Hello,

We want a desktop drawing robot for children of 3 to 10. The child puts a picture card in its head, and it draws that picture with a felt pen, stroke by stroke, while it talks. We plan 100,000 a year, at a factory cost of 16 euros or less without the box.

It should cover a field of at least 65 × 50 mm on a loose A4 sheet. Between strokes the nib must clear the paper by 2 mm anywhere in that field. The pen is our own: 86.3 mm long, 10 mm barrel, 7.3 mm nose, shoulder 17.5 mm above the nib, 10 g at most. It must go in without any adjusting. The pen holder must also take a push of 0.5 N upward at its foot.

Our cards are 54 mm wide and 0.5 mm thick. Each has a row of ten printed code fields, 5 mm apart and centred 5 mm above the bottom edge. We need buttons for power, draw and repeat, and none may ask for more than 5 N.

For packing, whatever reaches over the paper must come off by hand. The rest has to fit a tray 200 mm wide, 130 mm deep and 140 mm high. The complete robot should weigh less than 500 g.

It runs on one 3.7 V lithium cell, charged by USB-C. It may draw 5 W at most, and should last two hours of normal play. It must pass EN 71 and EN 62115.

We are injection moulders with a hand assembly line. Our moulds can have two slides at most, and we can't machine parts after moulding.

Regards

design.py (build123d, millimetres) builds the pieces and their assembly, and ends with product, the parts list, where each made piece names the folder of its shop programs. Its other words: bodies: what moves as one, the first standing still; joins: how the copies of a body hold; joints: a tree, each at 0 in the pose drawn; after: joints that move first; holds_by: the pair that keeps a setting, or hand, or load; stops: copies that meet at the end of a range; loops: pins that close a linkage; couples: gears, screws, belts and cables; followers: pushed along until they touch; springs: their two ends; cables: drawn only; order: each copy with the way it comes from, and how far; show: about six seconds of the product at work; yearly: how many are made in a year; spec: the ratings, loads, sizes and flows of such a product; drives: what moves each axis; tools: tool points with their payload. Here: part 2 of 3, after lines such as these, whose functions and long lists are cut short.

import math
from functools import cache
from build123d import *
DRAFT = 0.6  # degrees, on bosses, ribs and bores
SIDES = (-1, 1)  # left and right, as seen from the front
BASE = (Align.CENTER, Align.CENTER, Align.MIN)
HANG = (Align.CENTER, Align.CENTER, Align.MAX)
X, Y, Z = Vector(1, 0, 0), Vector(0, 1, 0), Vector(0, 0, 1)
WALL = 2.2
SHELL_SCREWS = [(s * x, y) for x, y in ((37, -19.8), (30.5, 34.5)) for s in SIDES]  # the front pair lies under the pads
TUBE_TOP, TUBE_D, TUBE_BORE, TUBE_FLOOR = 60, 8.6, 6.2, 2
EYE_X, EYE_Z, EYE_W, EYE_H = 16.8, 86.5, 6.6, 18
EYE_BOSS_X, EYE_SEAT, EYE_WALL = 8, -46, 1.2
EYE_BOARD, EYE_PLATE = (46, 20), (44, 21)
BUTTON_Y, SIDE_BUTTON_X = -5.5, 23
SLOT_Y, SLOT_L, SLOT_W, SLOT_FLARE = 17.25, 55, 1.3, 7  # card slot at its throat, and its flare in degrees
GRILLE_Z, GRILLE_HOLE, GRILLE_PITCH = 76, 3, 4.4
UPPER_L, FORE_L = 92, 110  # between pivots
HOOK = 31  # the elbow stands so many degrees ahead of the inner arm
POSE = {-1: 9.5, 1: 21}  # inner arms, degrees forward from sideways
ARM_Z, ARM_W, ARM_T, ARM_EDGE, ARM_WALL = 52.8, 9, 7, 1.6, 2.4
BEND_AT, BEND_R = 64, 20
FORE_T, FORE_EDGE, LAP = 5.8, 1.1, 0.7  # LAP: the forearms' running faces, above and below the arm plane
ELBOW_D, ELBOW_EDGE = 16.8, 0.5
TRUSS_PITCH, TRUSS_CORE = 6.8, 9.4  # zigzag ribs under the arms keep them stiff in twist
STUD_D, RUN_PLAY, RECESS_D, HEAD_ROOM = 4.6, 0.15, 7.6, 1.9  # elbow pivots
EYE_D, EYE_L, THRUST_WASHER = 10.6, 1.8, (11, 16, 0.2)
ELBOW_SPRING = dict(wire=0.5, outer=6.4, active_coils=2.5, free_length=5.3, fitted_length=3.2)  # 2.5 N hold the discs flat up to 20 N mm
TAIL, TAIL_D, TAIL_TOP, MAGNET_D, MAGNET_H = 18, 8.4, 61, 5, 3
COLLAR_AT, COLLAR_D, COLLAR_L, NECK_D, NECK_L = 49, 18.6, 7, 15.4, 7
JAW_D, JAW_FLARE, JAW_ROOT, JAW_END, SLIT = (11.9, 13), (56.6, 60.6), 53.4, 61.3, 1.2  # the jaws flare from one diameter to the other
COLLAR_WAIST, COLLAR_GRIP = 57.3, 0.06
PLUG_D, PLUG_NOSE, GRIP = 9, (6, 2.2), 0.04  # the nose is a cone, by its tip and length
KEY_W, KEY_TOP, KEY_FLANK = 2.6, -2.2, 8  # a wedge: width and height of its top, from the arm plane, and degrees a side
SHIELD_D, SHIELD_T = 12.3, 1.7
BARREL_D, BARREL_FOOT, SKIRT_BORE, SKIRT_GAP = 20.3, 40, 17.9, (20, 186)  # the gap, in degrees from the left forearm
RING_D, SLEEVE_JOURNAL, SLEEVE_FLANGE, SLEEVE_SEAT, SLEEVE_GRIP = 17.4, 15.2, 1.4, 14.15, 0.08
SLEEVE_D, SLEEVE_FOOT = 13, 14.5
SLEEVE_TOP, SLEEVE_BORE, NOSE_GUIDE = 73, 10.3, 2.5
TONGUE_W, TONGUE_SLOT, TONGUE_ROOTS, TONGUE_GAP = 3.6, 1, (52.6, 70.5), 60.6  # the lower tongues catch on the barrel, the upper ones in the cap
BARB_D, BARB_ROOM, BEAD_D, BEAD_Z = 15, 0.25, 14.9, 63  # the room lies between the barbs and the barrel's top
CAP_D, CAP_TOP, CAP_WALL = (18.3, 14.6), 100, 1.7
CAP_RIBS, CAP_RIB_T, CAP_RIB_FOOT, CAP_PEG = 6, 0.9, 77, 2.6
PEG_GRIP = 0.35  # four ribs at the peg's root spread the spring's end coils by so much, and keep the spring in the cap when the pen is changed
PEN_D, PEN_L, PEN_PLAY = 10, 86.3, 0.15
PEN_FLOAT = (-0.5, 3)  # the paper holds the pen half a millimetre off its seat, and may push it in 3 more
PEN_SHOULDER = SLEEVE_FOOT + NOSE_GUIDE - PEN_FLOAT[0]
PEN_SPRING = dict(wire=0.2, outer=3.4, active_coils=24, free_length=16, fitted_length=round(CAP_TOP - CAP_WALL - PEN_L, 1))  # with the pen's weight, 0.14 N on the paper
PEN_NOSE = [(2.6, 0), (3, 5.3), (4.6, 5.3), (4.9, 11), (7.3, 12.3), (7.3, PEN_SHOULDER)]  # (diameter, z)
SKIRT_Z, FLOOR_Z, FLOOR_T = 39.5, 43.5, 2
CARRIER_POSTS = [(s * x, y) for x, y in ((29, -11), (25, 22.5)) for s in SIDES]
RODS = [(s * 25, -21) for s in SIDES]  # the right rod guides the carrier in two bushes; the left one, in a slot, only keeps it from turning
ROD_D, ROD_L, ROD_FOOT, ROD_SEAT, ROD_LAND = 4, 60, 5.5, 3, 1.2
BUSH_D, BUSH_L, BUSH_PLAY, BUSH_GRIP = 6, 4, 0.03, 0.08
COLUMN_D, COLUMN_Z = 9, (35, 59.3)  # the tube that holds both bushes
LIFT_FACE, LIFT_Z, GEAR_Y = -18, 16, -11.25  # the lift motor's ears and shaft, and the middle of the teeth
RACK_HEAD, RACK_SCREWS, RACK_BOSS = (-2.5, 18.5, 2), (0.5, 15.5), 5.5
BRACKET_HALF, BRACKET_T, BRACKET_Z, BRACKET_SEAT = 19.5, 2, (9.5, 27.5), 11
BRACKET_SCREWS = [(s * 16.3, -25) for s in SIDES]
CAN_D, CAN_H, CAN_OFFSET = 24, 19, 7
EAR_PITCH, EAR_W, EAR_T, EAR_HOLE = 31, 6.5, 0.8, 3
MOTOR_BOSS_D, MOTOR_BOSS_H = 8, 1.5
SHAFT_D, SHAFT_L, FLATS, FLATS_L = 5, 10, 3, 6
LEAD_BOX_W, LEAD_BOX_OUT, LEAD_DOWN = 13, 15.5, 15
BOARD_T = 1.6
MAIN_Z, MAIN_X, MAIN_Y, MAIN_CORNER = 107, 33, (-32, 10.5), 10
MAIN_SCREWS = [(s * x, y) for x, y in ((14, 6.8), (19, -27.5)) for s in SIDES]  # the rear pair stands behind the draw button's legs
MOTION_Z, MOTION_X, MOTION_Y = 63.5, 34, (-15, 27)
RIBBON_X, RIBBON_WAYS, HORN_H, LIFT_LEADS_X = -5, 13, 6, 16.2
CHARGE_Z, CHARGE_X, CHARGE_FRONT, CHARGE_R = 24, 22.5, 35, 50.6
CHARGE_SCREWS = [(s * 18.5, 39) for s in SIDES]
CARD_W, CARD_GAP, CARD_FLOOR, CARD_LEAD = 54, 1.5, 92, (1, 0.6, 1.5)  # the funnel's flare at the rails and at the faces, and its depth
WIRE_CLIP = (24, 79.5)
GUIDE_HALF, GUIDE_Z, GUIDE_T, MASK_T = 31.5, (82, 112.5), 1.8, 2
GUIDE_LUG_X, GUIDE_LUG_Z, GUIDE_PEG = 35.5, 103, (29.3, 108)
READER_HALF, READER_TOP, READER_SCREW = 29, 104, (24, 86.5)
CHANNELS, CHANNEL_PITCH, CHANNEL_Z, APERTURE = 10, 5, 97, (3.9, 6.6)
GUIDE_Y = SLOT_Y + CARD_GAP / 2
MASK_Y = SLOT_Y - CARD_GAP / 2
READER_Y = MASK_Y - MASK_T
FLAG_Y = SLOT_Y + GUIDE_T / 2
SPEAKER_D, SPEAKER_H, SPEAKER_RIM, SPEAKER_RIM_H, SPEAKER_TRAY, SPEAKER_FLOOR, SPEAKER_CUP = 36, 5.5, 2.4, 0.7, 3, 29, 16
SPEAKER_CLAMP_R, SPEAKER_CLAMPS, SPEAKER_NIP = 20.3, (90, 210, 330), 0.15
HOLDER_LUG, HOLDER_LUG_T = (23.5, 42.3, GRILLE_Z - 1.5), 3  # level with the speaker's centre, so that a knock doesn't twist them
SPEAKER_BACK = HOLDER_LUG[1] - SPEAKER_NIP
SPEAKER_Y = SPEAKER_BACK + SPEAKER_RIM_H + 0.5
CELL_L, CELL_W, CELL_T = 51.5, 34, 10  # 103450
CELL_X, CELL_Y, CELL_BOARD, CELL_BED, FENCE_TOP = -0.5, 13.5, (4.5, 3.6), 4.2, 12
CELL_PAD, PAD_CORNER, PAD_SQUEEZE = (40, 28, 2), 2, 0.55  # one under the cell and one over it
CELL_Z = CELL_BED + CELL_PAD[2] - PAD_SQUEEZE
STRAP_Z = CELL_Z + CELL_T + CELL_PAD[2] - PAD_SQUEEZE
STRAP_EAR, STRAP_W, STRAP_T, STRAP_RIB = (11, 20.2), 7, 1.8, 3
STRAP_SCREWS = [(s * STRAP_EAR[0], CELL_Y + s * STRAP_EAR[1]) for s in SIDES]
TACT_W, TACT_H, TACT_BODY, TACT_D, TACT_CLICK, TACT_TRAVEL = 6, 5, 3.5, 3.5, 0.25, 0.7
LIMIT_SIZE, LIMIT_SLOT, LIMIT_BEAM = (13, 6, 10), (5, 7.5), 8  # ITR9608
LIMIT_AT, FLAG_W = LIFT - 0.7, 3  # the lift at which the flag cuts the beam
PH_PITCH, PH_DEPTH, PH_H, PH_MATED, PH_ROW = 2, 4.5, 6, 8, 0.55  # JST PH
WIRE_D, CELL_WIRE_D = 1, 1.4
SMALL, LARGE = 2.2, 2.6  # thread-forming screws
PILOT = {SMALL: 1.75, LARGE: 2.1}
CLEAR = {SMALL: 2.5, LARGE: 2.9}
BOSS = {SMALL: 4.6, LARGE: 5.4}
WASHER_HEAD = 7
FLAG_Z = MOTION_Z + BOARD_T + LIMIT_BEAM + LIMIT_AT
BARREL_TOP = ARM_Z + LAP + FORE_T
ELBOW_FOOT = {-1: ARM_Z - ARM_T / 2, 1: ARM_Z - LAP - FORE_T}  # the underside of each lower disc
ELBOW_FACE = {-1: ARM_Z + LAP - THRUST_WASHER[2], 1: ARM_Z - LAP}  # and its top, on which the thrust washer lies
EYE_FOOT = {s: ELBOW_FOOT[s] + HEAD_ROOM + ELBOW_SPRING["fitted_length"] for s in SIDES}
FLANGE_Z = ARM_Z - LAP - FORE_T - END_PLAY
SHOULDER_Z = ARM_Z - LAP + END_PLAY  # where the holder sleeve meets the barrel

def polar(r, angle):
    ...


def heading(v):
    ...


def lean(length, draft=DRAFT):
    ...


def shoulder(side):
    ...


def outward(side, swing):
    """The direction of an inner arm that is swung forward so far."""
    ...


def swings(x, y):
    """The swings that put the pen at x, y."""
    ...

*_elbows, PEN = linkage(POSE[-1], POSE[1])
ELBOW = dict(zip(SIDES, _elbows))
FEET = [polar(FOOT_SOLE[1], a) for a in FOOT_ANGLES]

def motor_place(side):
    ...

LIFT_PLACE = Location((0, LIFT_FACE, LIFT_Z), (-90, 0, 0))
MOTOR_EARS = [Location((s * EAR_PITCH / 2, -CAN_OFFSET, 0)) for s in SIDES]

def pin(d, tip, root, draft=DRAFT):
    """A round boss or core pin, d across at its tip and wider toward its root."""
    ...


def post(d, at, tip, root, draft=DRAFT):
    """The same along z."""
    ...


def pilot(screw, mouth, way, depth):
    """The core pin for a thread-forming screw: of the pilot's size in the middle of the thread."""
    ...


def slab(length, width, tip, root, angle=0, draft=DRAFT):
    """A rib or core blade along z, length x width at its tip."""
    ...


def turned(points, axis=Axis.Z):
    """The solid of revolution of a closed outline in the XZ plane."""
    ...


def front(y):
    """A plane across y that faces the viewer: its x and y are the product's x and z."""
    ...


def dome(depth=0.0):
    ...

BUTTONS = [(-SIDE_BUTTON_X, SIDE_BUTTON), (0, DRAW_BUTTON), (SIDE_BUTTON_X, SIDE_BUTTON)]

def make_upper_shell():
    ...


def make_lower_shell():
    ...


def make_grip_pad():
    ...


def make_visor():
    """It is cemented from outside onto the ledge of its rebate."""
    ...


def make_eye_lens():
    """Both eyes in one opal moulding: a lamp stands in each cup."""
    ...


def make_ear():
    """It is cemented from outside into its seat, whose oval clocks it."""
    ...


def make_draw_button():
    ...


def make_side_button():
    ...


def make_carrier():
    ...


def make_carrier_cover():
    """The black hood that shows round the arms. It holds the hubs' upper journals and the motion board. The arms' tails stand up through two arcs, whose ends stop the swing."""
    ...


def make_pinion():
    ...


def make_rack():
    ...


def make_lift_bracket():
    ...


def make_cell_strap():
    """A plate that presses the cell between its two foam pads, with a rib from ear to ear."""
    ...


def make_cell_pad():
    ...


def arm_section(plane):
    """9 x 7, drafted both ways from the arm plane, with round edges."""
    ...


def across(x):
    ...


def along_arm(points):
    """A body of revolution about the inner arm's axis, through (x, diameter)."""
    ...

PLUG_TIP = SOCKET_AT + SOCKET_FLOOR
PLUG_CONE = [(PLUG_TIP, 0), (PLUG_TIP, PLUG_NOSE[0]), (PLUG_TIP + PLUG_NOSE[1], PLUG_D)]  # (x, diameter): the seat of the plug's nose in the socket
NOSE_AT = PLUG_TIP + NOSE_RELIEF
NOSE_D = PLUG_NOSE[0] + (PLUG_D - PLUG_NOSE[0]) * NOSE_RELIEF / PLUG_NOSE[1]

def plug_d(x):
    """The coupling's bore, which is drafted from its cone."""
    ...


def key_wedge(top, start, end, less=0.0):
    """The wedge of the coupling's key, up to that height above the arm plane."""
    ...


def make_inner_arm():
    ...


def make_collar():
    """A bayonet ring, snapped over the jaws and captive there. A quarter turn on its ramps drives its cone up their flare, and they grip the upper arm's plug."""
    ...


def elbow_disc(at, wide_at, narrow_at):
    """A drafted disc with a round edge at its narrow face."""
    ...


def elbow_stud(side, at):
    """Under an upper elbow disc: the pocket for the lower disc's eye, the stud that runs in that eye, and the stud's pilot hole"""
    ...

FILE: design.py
def elbow_eye(side, at):
    """On a lower elbow disc: the raised eye; and its bore, the recess for spring and screw"""
    foot, face, top = ELBOW_FOOT[side] - 1, ELBOW_FACE[side], EYE_FOOT[side] + EYE_L
    ring = post(ELBOW_D - 3.4, at, face - ARM_WALL, foot, 1) - post(RECESS_D + 2.6, at, foot, face, 1)
    return post(EYE_D, at, top, face - 0.5), [post(STUD_D + RUN_PLAY - 0.03, at, top + 1, foot, 0), post(STUD_D, at, top - 0.35, top + 0.1, 45), post(RECESS_D, at, EYE_FOOT[side], foot, 1), ring]


def truss_cores(places, low, top):
    """Triangular pockets that point left and right in turn, and leave a zigzag rib between them"""
    half = ARM_W / 2 - ARM_WALL
    with BuildPart() as core:
        with BuildSketch(Plane.XY.offset(low)) as outline:
            Polygon((-TRUSS_CORE / 2, -half), (TRUSS_CORE / 2, -half), (0, half), align=None)
            fillet(outline.vertices(), 0.6)
        extrude(amount=top - ARM_WALL - low, taper=1)
    return [place * Rot(0, 0, 180 * k) * core.part for k, place in enumerate(places)]


def keyway():
    """The wedge slot that clocks an upper arm's plug, and cores it"""
    return key_wedge(-KEY_TOP, PLUG_TIP - 1, JAW_END - 0.4, GRIP) & slab(JAW_END - PLUG_TIP + 0.2, 2 * PLUG_D, ((PLUG_TIP + JAW_END) / 2 - 0.8, 0, ARM_Z + PLUG_D / 2), ARM_Z - 2 * PLUG_D)


def upper_arm(side):
    """The hooked arm between collar and elbow. The left one carries its forearm on top, the right one underneath. Its plug seats on the cone of its nose, and is gripped at its other end."""
    hand = -side
    elbow, centre = polar(UPPER_L, hand * HOOK), Vector(BEND_AT, hand * BEND_R)
    reach = elbow - centre
    turn = abs(heading(reach)) + math.degrees(math.asin(BEND_R / reach.length))
    run, arc = math.sqrt(reach.length**2 - BEND_R**2), math.radians(turn) * BEND_R
    bend = Axis((centre.X, centre.Y, 0), (0, 0, hand))
    swung = lambda shape: shape.rotate(bend, turn)
    along = lambda s: Pos(centre) * Rot(0, 0, hand * turn * min(s / arc, 1)) * Pos(max(s - arc, 0), -hand * BEND_R)
    top, low, shield = ARM_Z + ARM_T / 2, ARM_Z - ARM_T / 2, JAW_END + 0.2
    lap, outer = (ELBOW_FACE[side], low) if hand > 0 else (ELBOW_FACE[side] + THRUST_WASHER[2], top + 0.1)
    with BuildPart() as arm:
        extrude(arm_section(across(shield + 1)), amount=BEND_AT - shield - 1)
        revolve(arm_section(across(BEND_AT)), bend, turn)
        extrude(swung(arm_section(across(BEND_AT))), amount=run - 4)
        add(truss_cores([along((k + 0.7) * TRUSS_PITCH) for k in range(int((arc + run - ELBOW_D / 2) / TRUSS_PITCH))], low, top), mode=Mode.SUBTRACT)
        add(along_arm([(NOSE_AT, 0), (NOSE_AT, NOSE_D), (PLUG_CONE[2][0] - 0.1, PLUG_D - 0.14), (COLLAR_WAIST - 1, PLUG_D - 0.1), *[(x, plug_d(x) + GRIP) for x in (COLLAR_WAIST, shield)],
                       (shield + 0.1, SHIELD_D), (shield + SHIELD_T - 0.3, SHIELD_D), (shield + SHIELD_T, SHIELD_D - 0.6), (shield + SHIELD_T + 0.4, 0)]))
        add(keyway(), mode=Mode.SUBTRACT)
        add([post(ELBOW_D - 2 * lean(z - ARM_Z, 1), elbow, z, ARM_Z, 1) if z < top else elbow_disc(elbow, ARM_Z, z) for z in (lap, outer)])
        add(post(ELBOW_D + 0.5, elbow, lap, lap + hand * 5, 1), mode=Mode.SUBTRACT)
        if hand > 0:
            eye, cores = elbow_eye(side, elbow)
            add(eye)
            add(cores, mode=Mode.SUBTRACT)
        else:
            pocket, stud, hole = elbow_stud(side, elbow)
            add(pocket, mode=Mode.SUBTRACT)
            add(stud)
            add(hole, mode=Mode.SUBTRACT)
    return arm.part


def make_left_upper_arm():
    return upper_arm(-1)


def make_right_upper_arm():
    return upper_arm(1)


def forearm_bar(low):
    """The bar, from the elbow at the origin to the pen, cored from below between ribs."""
    count = int((FORE_L - (ELBOW_D + BARREL_D) / 2) / TRUSS_PITCH)
    middle = (FORE_L + (ELBOW_D - BARREL_D) / 2) / 2
    with BuildPart() as bar:
        with BuildSketch(Plane.XY.offset(low)):
            with Locations((FORE_L / 2, 0)):
                Rectangle(FORE_L, ARM_W)
        extrude(amount=FORE_T, taper=1)
        fillet(bar.edges().group_by(Axis.Z)[-1].filter_by(Axis.X), FORE_EDGE)
        add(truss_cores([Pos(middle + (k - (count - 1) / 2) * TRUSS_PITCH, 0) for k in range(count)], low, low + FORE_T), mode=Mode.SUBTRACT)
    return bar.part


def journal_d(z):
    """The holder sleeve's journal is drafted from its flange; the right forearm's ring follows it."""
    return SLEEVE_JOURNAL - 2 * lean(z - FLANGE_Z, 1)


def seat_d(z):
    """The holder sleeve above its shoulder, on which the barrel and then the cap sit."""
    return SLEEVE_SEAT + 2 * math.tan(math.radians(DRAFT)) * (BARREL_TOP - z)


def make_left_forearm():
    """It ends in the barrel of the pen holder, whose skirt hides the right forearm's ring."""
    low, ledge, at = ARM_Z + LAP, SHOULDER_Z, (FORE_L, 0)
    with BuildPart() as arm:
        add([forearm_bar(low), elbow_disc((0, 0), low, BARREL_TOP)])
        pocket, stud, hole = elbow_stud(-1, (0, 0))
        add(pocket, mode=Mode.SUBTRACT)
        add(stud)
        add(hole, mode=Mode.SUBTRACT)
        r = BARREL_D / 2
        add(Pos(*at) * turned([(0, BARREL_FOOT), (r - 0.45, BARREL_FOOT), (r - lean(low - BARREL_FOOT), BARREL_FOOT + 0.6), (r, low),
                               (r - lean(FORE_T), BARREL_TOP - 1.2), (r - 0.9, BARREL_TOP), (0, BARREL_TOP)]))
        add(post(SKIRT_BORE, at, ledge, BARREL_FOOT - 1), mode=Mode.SUBTRACT)
        with BuildSketch(Plane.XY.offset(BARREL_FOOT - 1)):  # the right forearm swings in this gap
            with Locations(at):
                Polygon((0, 0), *[polar(BARREL_D, 180 - a) for a in (SKIRT_GAP[1], sum(SKIRT_GAP) / 2, SKIRT_GAP[0])], align=None)
        extrude(amount=ledge + 0.3 - BARREL_FOOT + 0.7, taper=DRAFT, mode=Mode.SUBTRACT)
        add([post(SLEEVE_SEAT - SLEEVE_GRIP, at, BARREL_TOP, ledge - 1), post(SLEEVE_SEAT, at, ledge + 0.4, ledge - 0.1, 30)], mode=Mode.SUBTRACT)
    return arm.part


def make_right_forearm():
    top, at = ARM_Z - LAP, (FORE_L, 0)
    with BuildPart() as arm:
        eye, cores = elbow_eye(1, (0, 0))
        add([forearm_bar(top - FORE_T), post(ELBOW_D - 2 * lean(FORE_T, 1), (0, 0), top, top - FORE_T, 1), eye, post(RING_D - 0.1, at, top, top - FORE_T)])
        add(cores, mode=Mode.SUBTRACT)
        add([post(journal_d(top) + RUN_PLAY, at, top, top - FORE_T - 1, 1), post(SLEEVE_JOURNAL, at, top - FORE_T + 0.3, top - FORE_T - 0.1, 45)], mode=Mode.SUBTRACT)
    return arm.part


def ring(inner, outer, length):
    with BuildPart() as tube:
        with BuildSketch():
            Circle(outer / 2)
            Circle(inner / 2, mode=Mode.SUBTRACT)
        extrude(amount=length)
    return tube.part


def coil(wire, outer, fitted_length, **_):
    return ring(outer - 2 * wire, outer, fitted_length)


def make_elbow_spring():
    return coil(**ELBOW_SPRING)


def make_pen_spring():
    return coil(**PEN_SPRING)


# ---- Pen holder, on its own axis


def tongue_slots():
    """An H through the sleeve's wall, front and rear: it frees a tongue that stands and one that hangs"""
    with BuildPart() as slots:
        with BuildSketch(front(0)):
            with Locations(*[(s * (TONGUE_W + TONGUE_SLOT) / 2, sum(TONGUE_ROOTS) / 2) for s in SIDES]):
                SlotOverall(TONGUE_ROOTS[1] - TONGUE_ROOTS[0], TONGUE_SLOT, rotation=90)
            with Locations((0, TONGUE_GAP + TONGUE_SLOT / 2)):
                Rectangle(TONGUE_W + TONGUE_SLOT, TONGUE_SLOT)
        extrude(amount=BARREL_D, both=True)
    return slots.part


def sleeve_bore():
    """It opens upward. At its foot are the seat for the pen's shoulder and the guide for its nose."""
    seat, guide = SLEEVE_FOOT + NOSE_GUIDE, PEN_NOSE[-1][0] + PEN_PLAY
    mouth = SLEEVE_BORE + 2 * lean(SLEEVE_TOP - seat, 0.55)
    return turned([(d / 2, z) for d, z in [(0, SLEEVE_FOOT), (guide, SLEEVE_FOOT), (guide, seat - 0.4), (guide + 0.8, seat), (SLEEVE_BORE, seat), (mouth, SLEEVE_TOP - 0.3), (mouth + 0.5, SLEEVE_TOP), (0, SLEEVE_TOP)]])


def make_holder_sleeve():
    """The pin of the pen joint: pressed into the barrel up to its shoulder, where two barbs catch on the barrel's top. The pen floats in it."""
    under, core, hook = FLANGE_Z - SLEEVE_FLANGE, SLEEVE_D, BARREL_TOP + BARB_ROOM
    barb = [(core, hook), (BARB_D, hook), (BARB_D, hook + 0.25), (seat_d(TONGUE_GAP) - 0.05, TONGUE_GAP), (core, TONGUE_GAP)]
    bead = [(core, BEAD_Z - 0.65), (seat_d(BEAD_Z) - 0.05, BEAD_Z - 0.65), (BEAD_D, BEAD_Z - 0.2), (BEAD_D, BEAD_Z + 0.2), (seat_d(BEAD_Z) - 0.1, BEAD_Z + 1.2), (core, BEAD_Z + 1.2)]
    with BuildPart() as sleeve:
        with BuildSketch(Plane.XZ) as section:
            Polygon(*[(d / 2, z) for d, z in [
                (0, SLEEVE_FOOT), (SLEEVE_D, SLEEVE_FOOT), (SLEEVE_D + 2 * lean(under - SLEEVE_FOOT, 0.55), under), (RING_D - 0.2, under), (RING_D - 0.5, FLANGE_Z),
                (SLEEVE_JOURNAL, FLANGE_Z), (journal_d(SHOULDER_Z), SHOULDER_Z), (seat_d(SHOULDER_Z), SHOULDER_Z), (seat_d(SLEEVE_TOP - 0.6), SLEEVE_TOP - 0.6),
                (seat_d(SLEEVE_TOP) - 0.6, SLEEVE_TOP), (0, SLEEVE_TOP)]], align=None)
            fillet(section.vertices().group_by(Axis.Y)[0].sort_by(Axis.X)[-1], 0.7)
        revolve(axis=Axis.Z)
        for catch in (barb, bead):
            add(turned([(d / 2, z) for d, z in catch]) & Solid.make_box(TONGUE_W + 0.4, 2 * BARREL_D, CAP_TOP, Plane((-TONGUE_W / 2 - 0.2, -BARREL_D, 0))))
        add(tongue_slots(), mode=Mode.SUBTRACT)
        add(sleeve_bore(), mode=Mode.SUBTRACT)
    return sleeve.part


def make_holder_cap():
    """It clicks onto the sleeve by a groove that strips from the core. Its ribs guide the pen's top, and its peg holds the spring and ends the float."""
    ceiling, land, guide = CAP_TOP - CAP_WALL, seat_d(TONGUE_GAP + 1.4) + RUN_PLAY, PEN_D + PEN_PLAY
    bore = [(CAP_D[1] - 2 * CAP_WALL, ceiling), *[(seat_d(z) + RUN_PLAY, z) for z in (SLEEVE_TOP + 0.5, BEAD_Z + 1.5)],
            (BEAD_D + 0.02, BEAD_Z + 0.4), (BEAD_D + 0.02, BEAD_Z - 0.2), (land, BEAD_Z - 0.55), (land + 0.02, TONGUE_GAP + 1), (BARB_D + 0.3, TONGUE_GAP + 0.1), (BARB_D + 0.4, BARREL_TOP)]
    hold = PEN_SPRING["outer"] - 2 * PEN_SPRING["wire"] + PEG_GRIP
    with BuildPart() as ribs:
        add([slab(CAP_D[1] - 0.7, CAP_RIB_T, (0, 0, CAP_RIB_FOOT), ceiling + 0.2, 360 * k / CAP_RIBS) for k in range(CAP_RIBS // 2)])
        add([post(guide - 2 * lean(CAP_TOP - PEN_L), (0, 0), CAP_TOP, CAP_RIB_FOOT), post(PEN_D, (0, 0), CAP_RIB_FOOT + 4, CAP_RIB_FOOT - 0.1, 22)], mode=Mode.SUBTRACT)
        add(post(CAP_PEG, (0, 0), PEN_L + PEN_FLOAT[1], ceiling))
        root = turned([(d / 2, ceiling - z) for d, z in [(0, 2.3), (CAP_PEG, 2.3), (hold, 1.5), (hold, -0.2), (0, -0.2)]])
        add([root & slab(2 * hold, CAP_RIB_T, (0, 0, ceiling - 3), CAP_TOP, angle) for angle in (0, 90)])
    with BuildPart() as cap:
        with BuildSketch(Plane.XZ) as section:
            Polygon(*[(d / 2, z) for d, z in [(CAP_D[0], BARREL_TOP), (CAP_D[1], CAP_TOP), (0, CAP_TOP), (0, ceiling), *bore]], align=None)
            fillet(section.vertices().group_by(Axis.Y)[-1].sort_by(Axis.X)[-1], 0.9)
        revolve(axis=Axis.Z)
        add(ribs.part)
    return cap.part


def make_pen_barrel():
    with BuildPart() as barrel:
        with Locations((0, 0, PEN_SHOULDER)):
            Cylinder(PEN_D / 2, PEN_L - PEN_SHOULDER, align=BASE)
        chamfer(barrel.edges().filter_by(GeomType.CIRCLE), 0.3)
    return barrel.part


def make_pen_tip():
    with BuildPart() as tip:
        with BuildSketch(Plane.XZ) as section:
            Polygon((0, 0), *[(d / 2, z) for d, z in PEN_NOSE], (0, PEN_SHOULDER), align=None)
            fillet(section.vertices().group_by(Axis.Y)[0].sort_by(Axis.X)[-1], 0.7)
        revolve(axis=Axis.Z)
    return tip.part


# ---- Card reader and speaker holder


def lug(x, y, z, to):
    """A flat lug for an upright screw, from x back to the piece's side."""
    with BuildPart() as tab:
        with BuildSketch(Plane.XY.offset(z)):
            with Locations((x, y)):
                Circle(2.9)
            with Locations(((x + to) / 2, y)):
                Rectangle(abs(x - to), 3.6)
        extrude(amount=2)
    return tab.part


def lug_holes(x, y, z):
    return [post(CLEAR[SMALL], (s * x, y), z - 1, z + 4, 0) for s in SIDES]


def card_lead_in():
    """The funnel at the top of the card's pocket, which leads its faces and its edges."""
    (rails, faces, deep), top = CARD_LEAD, GUIDE_Z[1]
    with BuildPart() as funnel:
        for z, flare in ((top - deep, 0), (top, 2)):
            with BuildSketch(Plane.XY.offset(z)):
                with Locations((0, SLOT_Y)):
                    Rectangle(CARD_W + 1 + flare * rails, CARD_GAP + flare * faces)
        loft(ruled=True)
    return funnel.part


def make_card_guide():
    """The rear wall, side rails and floor of the card's pocket. Its flag cuts the beam of the lift's limit switch, and a clip holds the speaker's wires clear of the carrier."""
    z0, z1 = GUIDE_Z
    with BuildPart() as guide:
        with BuildSketch(front(GUIDE_Y + GUIDE_T)):
            with Locations((0, (z0 + z1) / 2)):
                RectangleRounded(2 * GUIDE_HALF, z1 - z0, 1.5)
            with Locations((0, (FLAG_Z + z0) / 2 + 1)):
                RectangleRounded(FLAG_W, z0 - FLAG_Z + 2, 0.8)
        extrude(amount=GUIDE_T + CARD_GAP)
        with BuildSketch(front(GUIDE_Y + GUIDE_T)):
            with Locations(WIRE_CLIP):
                RectangleRounded(6.4, 6.4, 1.5)
                SlotOverall(3.4, 2, mode=Mode.SUBTRACT)
                Rectangle(WIRE_D, 4, align=(Align.CENTER, Align.MAX), mode=Mode.SUBTRACT)
        extrude(amount=GUIDE_T)
        with BuildSketch(front(GUIDE_Y)):
            with Locations((0, CARD_FLOOR)):
                Rectangle(CARD_W + 1, 30, align=(Align.CENTER, Align.MIN))
            with Locations((0, (z0 + CARD_FLOOR) / 2)):
                RectangleRounded(2 * READER_SCREW[0] - 7, CARD_FLOOR - z0 - 3.4, 1)
        extrude(amount=CARD_GAP, mode=Mode.SUBTRACT)
        add(card_lead_in(), mode=Mode.SUBTRACT)
        for s in SIDES:
            x, z = s * READER_SCREW[0], READER_SCREW[1]
            add(pin(BOSS[SMALL], (x, MASK_Y + 5.5, z), (x, GUIDE_Y, z)))
            add(pin(PILOT[SMALL], (x, MASK_Y + 6, z), (x, MASK_Y - 1, z), 0), mode=Mode.SUBTRACT)
            add(pin(1.6, (s * GUIDE_PEG[0], READER_Y, GUIDE_PEG[1]), (s * GUIDE_PEG[0], MASK_Y, GUIDE_PEG[1])))
            add(lug(s * GUIDE_LUG_X, GUIDE_Y, GUIDE_LUG_Z, s * (GUIDE_HALF - 1)).split(front(MASK_Y), Keep.BOTTOM) + post(5.8, (s * GUIDE_LUG_X, GUIDE_Y), GUIDE_LUG_Z, GUIDE_LUG_Z + 2, 0))
        add(lug_holes(GUIDE_LUG_X, GUIDE_Y, GUIDE_LUG_Z), mode=Mode.SUBTRACT)
    return guide.part


def make_reader_mask():
    """The pocket's front wall: each sensor looks at the card through an aperture of its own."""
    z0, z1 = GUIDE_Z
    with BuildPart() as mask:
        with BuildSketch(front(MASK_Y)):
            with Locations((0, (z0 + z1) / 2)):
                RectangleRounded(2 * GUIDE_HALF, z1 - z0, 1.5)
            with Locations((0, CHANNEL_Z)):
                with GridLocations(CHANNEL_PITCH, 0, CHANNELS, 1):
                    Rectangle(*APERTURE, mode=Mode.SUBTRACT)
            with Locations((0, READER_SCREW[1])):
                RectangleRounded(28, 4.5, 1, mode=Mode.SUBTRACT)  # room for the socket's pins
                with GridLocations(2 * READER_SCREW[0], 0, 2, 1):
                    Circle(CLEAR[SMALL] / 2, mode=Mode.SUBTRACT)
            with Locations(*[(s * GUIDE_PEG[0], GUIDE_PEG[1]) for s in SIDES]):
                Circle(0.9, mode=Mode.SUBTRACT)
        extrude(amount=MASK_T)
        add(card_lead_in(), mode=Mode.SUBTRACT)
    return mask.part


def speaker_clamps():
    return [(p.X, GRILLE_Z + p.Y) for p in (polar(SPEAKER_CLAMP_R, a) for a in SPEAKER_CLAMPS)]


def speaker_cores():
    """The seat for the speaker's rim, the duct, and the pilot holes."""
    seat = pin(SPEAKER_D + 0.3, (0, SPEAKER_Y, GRILLE_Z), (0, SPEAKER_BACK - 1, GRILLE_Z), 0)
    duct = pin(SPEAKER_D - 2 * SPEAKER_RIM, (0, 57, GRILLE_Z), (0, SPEAKER_BACK, GRILLE_Z))
    return [seat, duct, *[pilot(SMALL, (x, SPEAKER_BACK, z), Y, 6.5) for x, z in speaker_clamps()]]


def make_speaker_holder():
    """A seat for the speaker's rim, which stands a little proud so that the screws' washers clamp it, and a duct from there to the grille."""
    back, axis = HOLDER_LUG[1], lambda y: (0, y, GRILLE_Z)
    x, y, z = HOLDER_LUG
    with BuildPart() as holder:
        add([pin(SPEAKER_D + 3.4, axis(SPEAKER_Y + 1.6), axis(back), 0), pin(SPEAKER_D - 1.6, axis(56), axis(SPEAKER_Y))])
        add(dome(WALL + 0.3), mode=Mode.INTERSECT)
        for cx, cz in speaker_clamps():
            add(pin(BOSS[SMALL], (cx, back + 5.8, cz), (cx, back, cz)))
        for s in SIDES:
            add(post(5.8, (s * x, y), z, z + HOLDER_LUG_T, 0))
            root, gusset = SPEAKER_D / 2 - 1, x - BOSS[SMALL] / 2 - 0.4
            with BuildSketch(front(back)):
                with Locations((s * (root + x) / 2, GRILLE_Z)):
                    Rectangle(x - root, HOLDER_LUG_T)
                with Locations((s * (root + gusset) / 2, GRILLE_Z)):
                    RectangleRounded(gusset - root, 12, 1)
            extrude(amount=-2.6)
        add(speaker_cores(), mode=Mode.SUBTRACT)
        add(lug_holes(*HOLDER_LUG), mode=Mode.SUBTRACT)
    return holder.part


# ---- Bare boards. The upright ones have the product's z as their y.


def board(outline, holes):
    with BuildPart() as plate:
        with BuildSketch() as sketch:
            Polygon(*outline, align=None)
            fillet(sketch.vertices(), 1)
            with Locations(*holes):
                Circle(CLEAR[SMALL] / 2, mode=Mode.SUBTRACT)
        extrude(amount=BOARD_T)
    return plate.part


def corners(x, y0, y1):
    return [(-x, y0), (x, y0), (x, y1), (-x, y1)]


def make_main_board():
    (y0, y1), x, c = MAIN_Y, MAIN_X, MAIN_CORNER
    return board([(c - x, y0), (x - c, y0), (x, y0 + 1.7 * c), (x, y1), (-x, y1), (-x, y0 + 1.7 * c)], MAIN_SCREWS)


def make_motion_board():
    return board(corners(MOTION_X, *MOTION_Y), CARRIER_POSTS)


def make_charge_board():
    right = [(CHARGE_X, CHARGE_FRONT), *[(x, math.sqrt(CHARGE_R**2 - x**2)) for x in (CHARGE_X, 14, 6)]]
    return board(right + [(-x, y) for x, y in right[::-1]], CHARGE_SCREWS)


def make_reader_board():
    return board(corners(READER_HALF, GUIDE_Z[0], READER_TOP), [(s * READER_SCREW[0], READER_SCREW[1]) for s in SIDES])


def make_eye_board():
    return board(corners(EYE_BOARD[0] / 2, EYE_Z - EYE_BOARD[1] / 2, EYE_Z + EYE_BOARD[1] / 2), [(s * EYE_BOSS_X, EYE_Z) for s in SIDES])


# ---- Bought parts


def make_stepper_case():
    with BuildPart() as motor:
        with Locations((0, -CAN_OFFSET)):
            Cylinder(CAN_D / 2, CAN_H, align=HANG)
        fillet(motor.edges().group_by(Axis.Z)[0], 0.8)
        with BuildSketch():
            with Locations((0, -CAN_OFFSET)):
                SlotOverall(EAR_PITCH + EAR_W, EAR_W)
            with Locations(*MOTOR_EARS):
                Circle(EAR_HOLE / 2, mode=Mode.SUBTRACT)
        extrude(amount=-EAR_T)
        Cylinder(MOTOR_BOSS_D / 2, MOTOR_BOSS_H, align=BASE)
        Cylinder(SHAFT_D / 2 + 0.05, 12, mode=Mode.SUBTRACT)  # the shaft's plain bush
    return motor.part


def make_stepper_cover():
    with BuildPart() as cover:
        with Locations((0, -CAN_OFFSET - LEAD_BOX_OUT, 1 - CAN_H)):
            Box(LEAD_BOX_W, LEAD_BOX_OUT, CAN_H - 2.5, align=(Align.CENTER, Align.MIN, Align.MIN))
        fillet(cover.edges().filter_by(Axis.Z), 1)
        with Locations((0, -CAN_OFFSET)):
            Cylinder(CAN_D / 2, CAN_H, align=HANG, mode=Mode.SUBTRACT)
    return cover.part


def make_stepper_shaft():
    with BuildPart() as shaft:
        with Locations((0, 0, SHAFT_L)):
            Cylinder(SHAFT_D / 2, SHAFT_L + 5.5, align=HANG)
        chamfer(shaft.edges().sort_by(Axis.Z)[-1], 0.3)
        with Locations(*[(0, s * (FLATS + SHAFT_D) / 2, SHAFT_L) for s in SIDES]):
            Box(SHAFT_D, SHAFT_D, FLATS_L, align=HANG, mode=Mode.SUBTRACT)
    return shaft.part


def make_speaker_basket():
    a, b, g = SPEAKER_D / 2 - SPEAKER_RIM - 0.8, SPEAKER_FLOOR / 2, -SPEAKER_RIM_H
    with BuildPart() as basket:
        add(turned([(0, -SPEAKER_TRAY), (b, -SPEAKER_TRAY), (a, g), (a + 0.8, g), (a + 0.8, 0), (SPEAKER_D / 2, 0), (SPEAKER_D / 2, g - 0.5), (a + 0.5, g - 0.5),
                    (b + 0.4, -SPEAKER_TRAY - 0.5), (SPEAKER_CUP / 2, -SPEAKER_TRAY - 0.5), (SPEAKER_CUP / 2, -SPEAKER_H), (0, -SPEAKER_H)]))
        with PolarLocations((SPEAKER_CUP + SPEAKER_FLOOR) / 4, 6):
            Cylinder(1.5, 20, mode=Mode.SUBTRACT)
        with Locations((0, -(SPEAKER_CUP + SPEAKER_FLOOR) / 4, -SPEAKER_TRAY - 0.5)):
            Box(6, 5.5, 0.7, align=HANG)  # solder tags
    return basket.part


def make_speaker_cone():
    a, g = SPEAKER_D / 2 - SPEAKER_RIM, -SPEAKER_RIM_H
    line = [(a - 0.02, g), (a - 3, g), (6, 0.6 - SPEAKER_TRAY), (3, 1.7 - SPEAKER_TRAY), (0, 2 - SPEAKER_TRAY)]
    with BuildPart() as cone:
        add(turned(line + [(r, z + 0.25) for r, z in line[::-1]]))
    return cone.part


def make_cell():
    with BuildPart() as cell:
        with Locations((-CELL_BOARD[0] / 2, 0)):
            Box(CELL_L - CELL_BOARD[0], CELL_W, CELL_T, align=BASE)
        fillet(cell.edges().filter_by(Axis.X), 3)
        with Locations(((CELL_L - CELL_BOARD[0]) / 2, 0, CELL_T / 2)):
            Box(CELL_BOARD[0], CELL_W - 1.5, CELL_BOARD[1])  # protection board
    return cell.part


def make_tact_body():
    with BuildPart() as body:
        Box(TACT_W, TACT_W, TACT_BODY, align=BASE)
        with GridLocations(0, 4.5, 1, 2):
            Box(9, 0.7, 0.3, align=BASE)
        with Locations((0, 0, TACT_BODY)):
            Cylinder(TACT_D / 2 + 0.1, 0.8 + TACT_TRAVEL, align=HANG, mode=Mode.SUBTRACT)
    return body.part


def make_tact_plunger():
    with BuildPart() as plunger:
        with Locations((0, 0, TACT_H)):
            Cylinder(TACT_D / 2, TACT_H - TACT_BODY + 0.8, align=HANG)
        chamfer(plunger.edges().sort_by(Axis.Z)[-1], 0.15)
    return plunger.part


def make_limit_switch():
    with BuildPart() as fork:
        Box(*LIMIT_SIZE, align=BASE)
        with Locations((0, 0, LIMIT_SIZE[2])):
            Box(LIMIT_SLOT[0], LIMIT_SIZE[1], LIMIT_SLOT[1], align=HANG, mode=Mode.SUBTRACT)
        chamfer(fork.edges().filter_by(Axis.Y).group_by(Axis.Z)[-1], 0.5)
    return fork.part


def plug_body(ways, grip=0.0):
    with BuildPart() as body:
        with Locations((0, 0, 1.5)):
            Box(PH_PITCH * ways + 0.8 + grip, PH_DEPTH - 1.2, PH_MATED - 1.5, align=BASE)
        with Locations((0, -PH_DEPTH / 2 + 0.3, 2.5)):
            Box(PH_PITCH * ways - 2.5, 0.6, PH_MATED - 2.5, align=BASE)  # key
    return body.part


def make_socket(ways):
    """JST PH header: the board is at z = 0, the plug comes from +z."""
    with BuildPart() as socket:
        Box(PH_PITCH * ways + 1.9, PH_DEPTH, PH_H, align=BASE)
        add(plug_body(ways), mode=Mode.SUBTRACT)
    return socket.part


def make_plug(ways):
    with BuildPart() as plug:
        add(plug_body(ways, GRIP))
        with Locations((0, 0, PH_MATED)):
            Box(PH_PITCH * ways + 1.8, PH_DEPTH, 1.2, align=HANG)
    return plug.part

def make_screw(d, length, flange=0):
    """Pan-head thread-forming screw with a cross recess; with a flange, washer-head."""
    r, high, tip = d * 0.95, d * 0.83, 0.8 * d
    head = [(flange / 2, 0), (flange / 2, 0.5), (r, 0.5)] if flange else [(r, 0)]
    with BuildPart() as screw:
        add(turned([(0, -length), (d / 10, -length), (d / 2, tip - length), (d / 2, 0), *head, (r, 0.58 * high), (0.67 * r, high), (0, high)]))
        with Locations((0, 0, high)):
            Box(d, d / 4, high / 2, align=HANG, mode=Mode.SUBTRACT)
            Box(d / 4, d, high / 2, align=HANG, mode=Mode.SUBTRACT)
    return screw.part


def make_rod():
    with BuildPart() as rod:
        Cylinder(ROD_D / 2, ROD_L, align=BASE)
        chamfer(rod.edges().filter_by(GeomType.CIRCLE), 0.4)
    return rod.part


def make_bush():
    with BuildPart() as bush:
        add(ring(ROD_D + BUSH_PLAY, BUSH_D, BUSH_L))
        chamfer(bush.edges().filter_by(GeomType.CIRCLE), 0.2)
    return bush.part


def make_magnet():
    with BuildPart() as magnet:
        Cylinder(MAGNET_D / 2, MAGNET_H, align=BASE)
        chamfer(magnet.edges().filter_by(GeomType.CIRCLE), 0.15)
    return magnet.part


# ---- Places

DOWN, FORWARD, BACKWARD = (180, 0, 0), (90, 0, 0), (-90, 0, 0)  # where a part's own +z points
BOARD_PLACE = {
    "main": Location((0, 0, MAIN_Z)),
    "motion": Location((0, 0, MOTION_Z)),
    "charge": Location((0, 0, CHARGE_Z)),
    "reader": Location((0, READER_Y, 0), FORWARD),
    "eye": Location((0, EYE_SEAT + EYE_WALL + BOARD_T, 0), FORWARD),
}
# Looms that could be swapped differ in their number of ways: the power loom and the eye loom each leave one empty.
SOCKETS = {  # name: board, ways, middle of the housing on the board, and the way that it opens
    "cell": ("charge", 3, (10, 38.3), "top"),
    "power out": ("charge", 4, (-10, 38.3), "top"),
    "power in": ("motion", 4, (0, MOTION_Y[1] - 2.6), "top"),
    "speaker": ("main", 2, (WIRE_CLIP[0], 7), "under"),
    "eyes out": ("main", 3, (0, -28.5), "under"),
    "eyes in": ("eye", 3, (0, EYE_Z), "under"),
    "motion out": ("main", RIBBON_WAYS, (0, -22.5), "under"),
    "motion in": ("motion", RIBBON_WAYS, (RIBBON_X, MOTION_Y[0] + PH_H / 2), "front"),
    "reader in": ("main", 12, (0, 0.5), "under"),
    "reader out": ("reader", 12, (0, READER_SCREW[1]), "top"),
    "left motor": ("motion", 5, (-13.5, MOTION_Y[1] - PH_H / 2), "rear"),
    "right motor": ("motion", 5, (13.5, MOTION_Y[1] - PH_H / 2), "rear"),
    "lift motor": ("motion", 5, (LIFT_LEADS_X, MOTION_Y[0] + PH_H / 2), "front"),
}


def socket_place(name):
    on, _, (x, y), opens = SOCKETS[name]
    lying = BOARD_T + PH_DEPTH / 2
    return BOARD_PLACE[on] * {"top": Location((x, y, BOARD_T)), "under": Location((x, y, 0), DOWN), "rear": Location((x, y - PH_H / 2, lying), BACKWARD),
                              "front": Location((x, y + PH_H / 2, lying), BACKWARD) * Rot(0, 180, 0)}[opens]


def sockets(ways):
    return [socket_place(name) for name, s in SOCKETS.items() if s[1] == ways]


def arm_place(side):
    return Location(shoulder(side), (0, 0, outward(side, POSE[side])))


def forearm_place(side):
    return Location(ELBOW[side], (0, 0, heading(PEN - ELBOW[side])))


MOTORS = [*map(motor_place, SIDES), LIFT_PLACE]
SPEAKER_PLACE = Location((0, SPEAKER_Y, GRILLE_Z), BACKWARD) * Rot(0, 0, 180)
LIMIT_PLACE = Location((0, FLAG_Y, MOTION_Z + BOARD_T))
TACT_PLACES = [Location((x, BUTTON_Y, MAIN_Z + BOARD_T)) for x, b in BUTTONS]
STUD_TIPS = [ELBOW[s] + Z * (ELBOW_FOOT[s] + HEAD_ROOM) for s in SIDES]
PLUG_WAYS = sorted({s[1] for s in SOCKETS.values()})

if __name__ == "__main__":
    case, lead_cover, shaft = make_stepper_case(), make_stepper_cover(), make_stepper_shaft()
    inner_arm, collar, magnet, ear, side_button = make_inner_arm(), make_collar(), make_magnet(), make_ear(), make_side_button()
    pad, rod, tact_body, tact_plunger = make_grip_pad(), make_rod(), make_tact_body(), make_tact_plunger()
    bush, cell_pad, elbow_spring, thrust_washer = make_bush(), make_cell_pad(), make_elbow_spring(), ring(*THRUST_WASHER)
    socket, plug = ({n: make(n) for n in PLUG_WAYS} for make in (make_socket, make_plug))
    large_screw, short_screw = make_screw(LARGE, 8), make_screw(SMALL, 6.5)
    board_screw, long_screw, washer_screw = make_screw(SMALL, 8), make_screw(SMALL, 13), make_screw(SMALL, 5, WASHER_HEAD)
    assembly = Compound(children=[
        Location() * make_lower_shell(),  # Lower shell-1
        Location() * make_upper_shell(),  # Upper shell-1
        Location() * make_visor(),  # Visor-1
        Location() * make_eye_lens(),  # Eye lens-1
        *[Location((0, 0, 0), (0, 0, turn)) * ear for turn in (180, 0)],  # Ear disc
        Location((0, BUTTON_Y)) * make_draw_button(),  # Draw button-1
        *[Location((s * SIDE_BUTTON_X, BUTTON_Y, 0), (0, 0, 90 - 90 * s)) * side_button for s in SIDES],  # Side button
        *[Location(at) * pad for at in FEET],  # Grip pad
        *[Location((x, y, ROD_FOOT)) * rod for x, y in RODS],  # Guide rod
        Location() * make_lift_bracket(),  # Lift bracket-1
        Location((0, GEAR_Y, LIFT_Z), BACKWARD) * make_pinion(),  # Pinion-1
        Location() * make_rack(),  # Rack-1
        Location() * make_carrier(),  # Carrier-1
        *[Location((*RODS[1], z)) * bush for z in (COLUMN_Z[0], COLUMN_Z[1] - BUSH_L)],  # Rod bush
        Location() * make_carrier_cover(),  # Carrier cover-1
        *[place * case for place in MOTORS],  # Stepper case
        *[place * lead_cover for place in MOTORS],  # Stepper lead cover
        *[place * shaft for place in [*[arm_place(s) * Pos(0, 0, SKIRT_Z) for s in SIDES], LIFT_PLACE]],  # Stepper shaft
        *[arm_place(s) * inner_arm for s in SIDES],  # Inner arm
        *[arm_place(s) * Pos(-TAIL, 0, TAIL_TOP - MAGNET_H) * magnet for s in SIDES],  # Homing magnet
        *[arm_place(s) * Location((COLLAR_AT, 0, ARM_Z), (0, 90, 0)) * collar for s in SIDES],  # Collar
        arm_place(-1) * make_left_upper_arm(),  # Left upper arm-1
        arm_place(1) * make_right_upper_arm(),  # Right upper arm-1
        forearm_place(-1) * make_left_forearm(),  # Left forearm-1
        forearm_place(1) * make_right_forearm(),  # Right forearm-1
        *[Location(ELBOW[s] + Z * ELBOW_FACE[s]) * thrust_washer for s in SIDES],  # Thrust washer
        *[Location(at) * elbow_spring for at in STUD_TIPS],  # Elbow spring
        Location(PEN + Z * PEN_L) * make_pen_spring(),  # Pen spring-1
        Location(PEN) * make_holder_sleeve(),  # Holder sleeve-1
        Location(PEN) * make_holder_cap(),  # Holder cap-1
        Location(PEN) * make_pen_barrel(),  # Pen barrel-1
        Location(PEN) * make_pen_tip(),  # Pen tip-1
        *[Location((0, CELL_Y, z)) * cell_pad for z in (CELL_BED, STRAP_Z - CELL_PAD[2])],  # Cell pad
        Location((CELL_X, CELL_Y, CELL_Z)) * make_cell(),  # Cell-1
        Location((0, CELL_Y, STRAP_Z)) * make_cell_strap(),  # Cell strap-1
        Location() * make_card_guide(),  # Card guide-1
        Location() * make_reader_mask(),  # Reader mask-1
        Location() * make_speaker_holder(),  # Speaker holder-1
        SPEAKER_PLACE * make_speaker_basket(),  # Speaker basket-1
        SPEAKER_PLACE * make_speaker_cone(),  # Speaker cone-1
        BOARD_PLACE["main"] * make_main_board(),  # Main board-1
        BOARD_PLACE["motion"] * make_motion_board(),  # Motion board-1
        BOARD_PLACE["charge"] * make_charge_board(),  # Charge board-1
        BOARD_PLACE["reader"] * make_reader_board(),  # Reader board-1
        BOARD_PLACE["eye"] * make_eye_board(),  # Eye board-1
        *[place * tact_body for place in TACT_PLACES],  # Tact switch
        *[place * tact_plunger for place in TACT_PLACES],  # Tact plunger
        LIMIT_PLACE * make_limit_switch(),  # Limit switch-1
        *[place * socket[2] for place in sockets(2)],  # Socket 2-way
        *[place * socket[3] for place in sockets(3)],  # Socket 3-way
        *[place * socket[4] for place in sockets(4)],  # Socket 4-way
        *[place * socket[5] for place in sockets(5)],  # Socket 5-way
        *[place * socket[12] for place in sockets(12)],  # Socket 12-way
        *[place * socket[13] for place in sockets(13)],  # Socket 13-way
        *[place * plug[2] for place in sockets(2)],  # Plug 2-way
        *[place * plug[3] for place in sockets(3)],  # Plug 3-way
        *[place * plug[4] for place in sockets(4)],  # Plug 4-way
        *[place * plug[5] for place in sockets(5)],  # Plug 5-way
        *[place * plug[12] for place in sockets(12)],  # Plug 12-way
        *[place * plug[13] for place in sockets(13)],  # Plug 13-way
        *[Location((x, y, TUBE_TOP - TUBE_FLOOR), DOWN) * large_screw for x, y in SHELL_SCREWS],  # Shell screw
        *[place * at * Location((0, 0, -EAR_T), DOWN) * large_screw for place in MOTORS for at in MOTOR_EARS],  # Motor screw
        *[Location((x, y, BRACKET_SEAT + 2.05)) * large_screw for x, y in BRACKET_SCREWS],  # Bracket screw
        *[Location((x, GEAR_Y, FLOOR_Z + FLOOR_T)) * short_screw for x in RACK_SCREWS],  # Rack screw
        *[Location((x, y, STRAP_Z + STRAP_T)) * short_screw for x, y in STRAP_SCREWS],  # Strap screw
        *[Location((x, y, CHARGE_Z + BOARD_T)) * short_screw for x, y in CHARGE_SCREWS],  # Charge board screw
        *[Location((x, y, MAIN_Z), DOWN) * short_screw for x, y in MAIN_SCREWS],  # Main board screw
        *[Location((s * x, y, z), DOWN) * board_screw for x, y, z in ((GUIDE_LUG_X, GUIDE_Y, GUIDE_LUG_Z), HOLDER_LUG) for s in SIDES],  # Lug screw
        *[Location((s * READER_SCREW[0], READER_Y - BOARD_T, READER_SCREW[1]), FORWARD) * board_screw for s in SIDES],  # Reader screw
        *[Location((s * EYE_BOSS_X, EYE_SEAT + EYE_WALL + BOARD_T, EYE_Z), BACKWARD) * board_screw for s in SIDES],  # Eye board screw
        *[Location((x, y, MOTION_Z + BOARD_T)) * long_screw for x, y in CARRIER_POSTS],  # Carrier screw
        *[Location((x, SPEAKER_BACK, z), FORWARD) * washer_screw for x, z in speaker_clamps()],  # Speaker screw
        *[Location(at, DOWN) * washer_screw for at in STUD_TIPS],  # Elbow screw
    ])

# ---- The product


def copies(name, *numbers):
    return [f"{name}-{n}" for n in numbers]


def span(name, count):
    return copies(name, *range(1, count + 1))


def connector(kind, name):
    """The copy of the socket or plug of that name."""
    ways = SOCKETS[name][1]
    return f"{kind} {ways}-way-{[n for n, s in SOCKETS.items() if s[1] == ways].index(name) + 1}"


def connectors(kind, on):
    return [connector(kind, name) for name, s in SOCKETS.items() if s[0] == on]


def made(name, material, finish, **more):
    return {name: {"folder": name.lower().replace(" ", "_"), "material": material, "finish": finish, **more}}


def bought(what, material, finish, grams, **more):
    return {"bought": what, "material": material, "finish": finish, "grams": grams, **more}


def threaded(male, d, start, end, pitch):
    return [{"male": male, "d": d, "pitch": pitch, "from": start, "to": end}]


def put(names, way, travel):
    return {"put": names if isinstance(names, list) else [names], "from": list(way), "travel": travel}


def mouth(name):
    """The way that a socket opens."""
    return socket_place(name).z_axis.direction


def plug_in(*names):
    return [put(connector("Plug", name), mouth(name), 7) for name in names]


def solder(on):
    return [put(connector("Socket", name), BOARD_PLACE[on].z_axis.direction * (-1 if s[3] == "under" else 1), 6) for name, s in SOCKETS.items() if s[0] == on]


def stepper(n):
    return [f"Stepper {part}-{n}" for part in ("case", "lead cover", "shaft")]


def at_plug(body, name, way):
    """Where a loom leaves (1) or enters (-1) a plug."""
    return body, (socket_place(name) * Pos(0, 0, PH_MATED)).position, mouth(name) * way, (PH_PITCH, 0, 0)


def at_motor(body, place):
    row = place.x_axis.direction
    return body, (place * Pos(0, -CAN_OFFSET - LEAD_BOX_OUT, -LEAD_DOWN)).position, -place.y_axis.direction, row * math.copysign(1.3, row.X)


def loom(colours, route, d=WIRE_D):
    """Wires side by side along (body, point, direction, step from one wire to the next). None: an empty way."""
    return [{"d": d, "finish": f"{colour} plastic",
             "through": [[body, list(Vector(at) + Vector(step) * (k - (len(colours) - 1) / 2)), list(Vector(way).normalized())] for body, at, way, step in route]}
            for k, colour in enumerate(colours) if colour]


def pen_to(x, y):
    """The two shoulder joints for a place of the pen."""
    return {f"{name} shoulder": round(swing - POSE[s], 1) for s, name, swing in zip(SIDES, NAMES, swings(x, y))}


NAMES = ("left", "right")
FLAT = (1.2, 0, 0)
ROW = (PH_PITCH, 0, 0)
RIBBON_LOOP = [("frame", (0, -22.5, 85), -Z), ("frame", (-1.5, -32, 76.5), (0, -1, -0.25)), ("frame", (-3.5, -45, 63), -Z), ("frame", (RIBBON_X, -45, 45), -Z), ("frame", (RIBBON_X, -41, 41), Y),
               ("carrier", (RIBBON_X, -37, 45), Z), ("carrier", (RIBBON_X, -37, 61.5), Z), ("carrier", (RIBBON_X, -31, 67.4), Y)]
READER_LOOP = [((0, -11, READER_SCREW[1]), -Y), ((0, -15, 90.5), Z), ((0, -11, 94.5), Y), ((0, -3.5, 94.5), Y)]
EYE_LOOP = [((5, -30.5, 85), X), ((15, -30.5, 85), X), ((19, -30, 89), Z), ((15, -29.5, 93), -X), ((5, -28.5, 93), -X)]
MOTOR_WIRES = ["blue", "pink", "yellow", "orange", "red"]
RIBBON = ["red", "black", "white", "yellow", "green", "blue", "orange", "grey", "brown", "white", "yellow", "green", "blue"]
WHITE, BLACK, DARK = "#f4f2ef plastic", "#141414 plastic", "#3a3634 plastic"
STEPPER = "small geared stepper motor 24BYJ48, 5 V, 1:64, can 24 mm, shaft 5 mm"
SPEAKER = "small loudspeaker 36 x 5.5, 8 ohm, 0.5 W"
TACT = f"soft tactile switch 6 x 6 x 5, surface mount, silicone plunger, 3.5 N, clicks at {TACT_CLICK} mm, travel {TACT_TRAVEL} mm"
FELT_PEN = "felt-tip pen, 10 mm barrel"
BOARDS = {on: f"{on.capitalize()} board-1" for on in BOARD_PLACE}
CAPS = ["Side button-1", "Draw button-1", "Side button-2"]
KEYS = ["power", "draw", "repeat"]
UPPER_ARMS = [f"{name.capitalize()} upper arm-1" for name in NAMES]
MOTOR_TORQUE, MOTOR_PEAK, MOTOR_SPEED = 0.026, 0.03, 75  # N m at drawing speed, with 4.4 V left for the coils behind the Darlington arrays; degrees a second at most

product = {
    "name": "Card-fed",
    "yearly": 100000,
    "pieces": {
        **made("Lower shell", "ABS", WHITE), **made("Upper shell", "ABS", WHITE),
        **made("Visor", "ABS", BLACK), **made("Eye lens", "PC", "#ffffff plastic"), **made("Ear disc", "ABS", WHITE),
        **made("Draw button", "ABS", DARK), **made("Side button", "ABS", DARK),
        **made("Grip pad", "rubber", "dark grey rubber"), **made("Cell pad", "foam", "black foam"), **made("Cell strap", "ABS", BLACK),
        **made("Lift bracket", "ABS", BLACK), **made("Pinion", "PA6", "#e8e2cf plastic"), **made("Rack", "acetal (POM)", "white plastic"),
        **made("Carrier", "ABS", BLACK), **made("Carrier cover", "ABS", BLACK),
        **made("Inner arm", "ABS", WHITE), **made("Collar", "ABS", BLACK),
        **made("Left upper arm", "ABS", WHITE), **made("Right upper arm", "ABS", WHITE), **made("Left forearm", "ABS", WHITE), **made("Right forearm", "ABS", WHITE),
        **made("Holder sleeve", "ABS", WHITE), **made("Holder cap", "PP", WHITE),
        **made("Elbow spring", "spring steel", "steel"), **made("Pen spring", "spring steel", "steel"),
        **made("Card guide", "ABS", BLACK), **made("Reader mask", "ABS", BLACK), **made("Speaker holder", "ABS", BLACK),
        **{name: entry for on in BOARD_PLACE for name, entry in made(f"{on.capitalize()} board", "FR4", "green").items()},
        "Stepper case": bought(STEPPER, "zinc steel", "zinc steel", 26),
        "Stepper lead cover": bought(STEPPER, "abs", "blue plastic", 1),
        "Stepper shaft": bought(STEPPER, "brass", "brass", 2),
        "Guide rod": bought(f"ground stainless steel shaft {ROD_D} x {ROD_L}", "stainless steel", "stainless steel", 5.9),
        "Rod bush": bought(f"sintered bronze bush {ROD_D} x {BUSH_D} x {BUSH_L}, oil-soaked", "sintered bronze", "bronze", 0.4),
        "Thrust washer": bought("PTFE washer {} x {} x {}".format(*THRUST_WASHER), "PTFE", "white plastic", 0.05),
        "Homing magnet": {"bought": f"MAGNET {MAGNET_D}x{MAGNET_H}"},
        "Cell": bought("lithium polymer pouch cell 103450, 3.7 V, 1800 mAh, with protection board, NTC thermistor and leads", "foil pouch, lithium polymer", "silver foil", 35),
        "Speaker basket": bought(SPEAKER, "zinc steel", "zinc steel", 8.7),
        "Speaker cone": bought(SPEAKER, "polyester film", "black", 0.26, flexible=True),
        "Tact switch": bought(TACT, "pa6", "black plastic", 0.25),
        "Tact plunger": bought(TACT, "pom and silicone", "grey plastic", 0.03),
        "Limit switch": bought("slotted photo interrupter ITR9608-F, gap 5 mm, 20 mA", "pc", "black plastic", 0.6),
        "Pen barrel": bought(FELT_PEN, "PP", WHITE, 5.5),
        "Pen tip": bought(FELT_PEN, "PP and fibre", BLACK, 0.3),
        **{f"Socket {n}-way": bought(f"JST PH board header, {n}-way, 2 A", "pa66", "#efe9d6 plastic", 0.06 * n) for n in PLUG_WAYS},
        **{f"Plug {n}-way": bought(f"JST PHR-{n} keyed crimp plug, 2 A", "pa66", "white plastic", 0.05 * n) for n in PLUG_WAYS},
        **{f"{use} screw": {"bought": "TAPPING 2.6x8"} for use in ("Shell", "Motor", "Bracket")},
        **{f"{use} screw": {"bought": "TAPPING 2.2x6.5"} for use in ("Rack", "Strap", "Charge board", "Main board")},
        **{f"{use} screw": {"bought": "TAPPING 2.2x8"} for use in ("Reader", "Eye board", "Lug")},
        "Carrier screw": {"bought": "TAPPING 2.2x13"},
        **{f"{use} screw": bought("washer-head thread-forming screw 2.2 x 5", "zinc steel", "zinc steel", 0.35, threads=threaded(True, SMALL, [0, 0, 0], [0, 0, -5], -1)) for use in ("Speaker", "Elbow")},
    },
    "bodies": {
        "frame": ["Lower shell-1"],
        "carrier": ["Carrier-1", *span("Rod bush", 2), "Carrier cover-1", "Rack-1", *span("Rack screw", 2), *span("Stepper case", 2), *span("Stepper lead cover", 2), *span("Motor screw", 4),
                    "Motion board-1", *span("Carrier screw", 4), "Limit switch-1", *connectors("Socket", "motion"), *connectors("Plug", "motion")],
        "pinion": ["Pinion-1", "Stepper shaft-3"],
        "left arm": ["Inner arm-1", "Stepper shaft-1", "Homing magnet-1", "Collar-1", "Left upper arm-1", "Thrust washer-1"],
        "right arm": ["Inner arm-2", "Stepper shaft-2", "Homing magnet-2", "Collar-2", "Right upper arm-1", "Elbow screw-2", "Elbow spring-2"],
        "left forearm": ["Left forearm-1", "Elbow screw-1", "Elbow spring-1", "Holder sleeve-1", "Holder cap-1", "Pen spring-1"],
        "right forearm": ["Right forearm-1", "Thrust washer-2"],
        "pen": ["Pen barrel-1", "Pen tip-1"],
        **{f"{key} button": [cap] for key, cap in zip(KEYS, CAPS)},
        **{f"{key} plunger": [f"Tact plunger-{k + 1}"] for k, key in enumerate(KEYS)},
    },
    "joins": [
        *[[trim, "Upper shell-1", "glue"] for trim in ("Visor-1", *span("Ear disc", 2))],
        *[[pad, "Lower shell-1", "glue"] for pad in (*span("Grip pad", 3), "Cell pad-1")], ["Cell-1", "Cell pad-1", "glue"], ["Cell pad-2", "Cell strap-1", "glue"],
        *[[rod, "Lower shell-1", "press"] for rod in span("Guide rod", 2)], *[[bush, "Carrier-1", "press"] for bush in span("Rod bush", 2)],
        ["Pinion-1", "Stepper shaft-3", "press"],
        *[[f"Inner arm-{n}", f"Stepper shaft-{n}", "press"] for n in (1, 2)],
        *[[f"Homing magnet-{n}", f"Inner arm-{n}", "glue"] for n in (1, 2)],  # the marked south pole up: the Hall switches answer to no other
        *[[arm, f"Inner arm-{n}", "press"] for n, arm in zip((1, 2), UPPER_ARMS)],  # a push fit in the four jaws, which the collar then squeezes
        *[[f"Collar-{n}", f"Inner arm-{n}", "snap"] for n in (1, 2)],
        ["Holder sleeve-1", "Left forearm-1", "snap"], ["Holder cap-1", "Holder sleeve-1", "snap"], ["Pen spring-1", "Holder cap-1", "press"],
        *[[switch, "Main board-1", "solder"] for switch in span("Tact switch", 3)], ["Limit switch-1", "Motion board-1", "solder"],
        *[[connector("Socket", name), BOARDS[s[0]], "solder"] for name, s in SOCKETS.items()],
        *[[connector("Plug", name), connector("Socket", name), "press"] for name in SOCKETS],  # held by their contacts and a friction lock
    ],
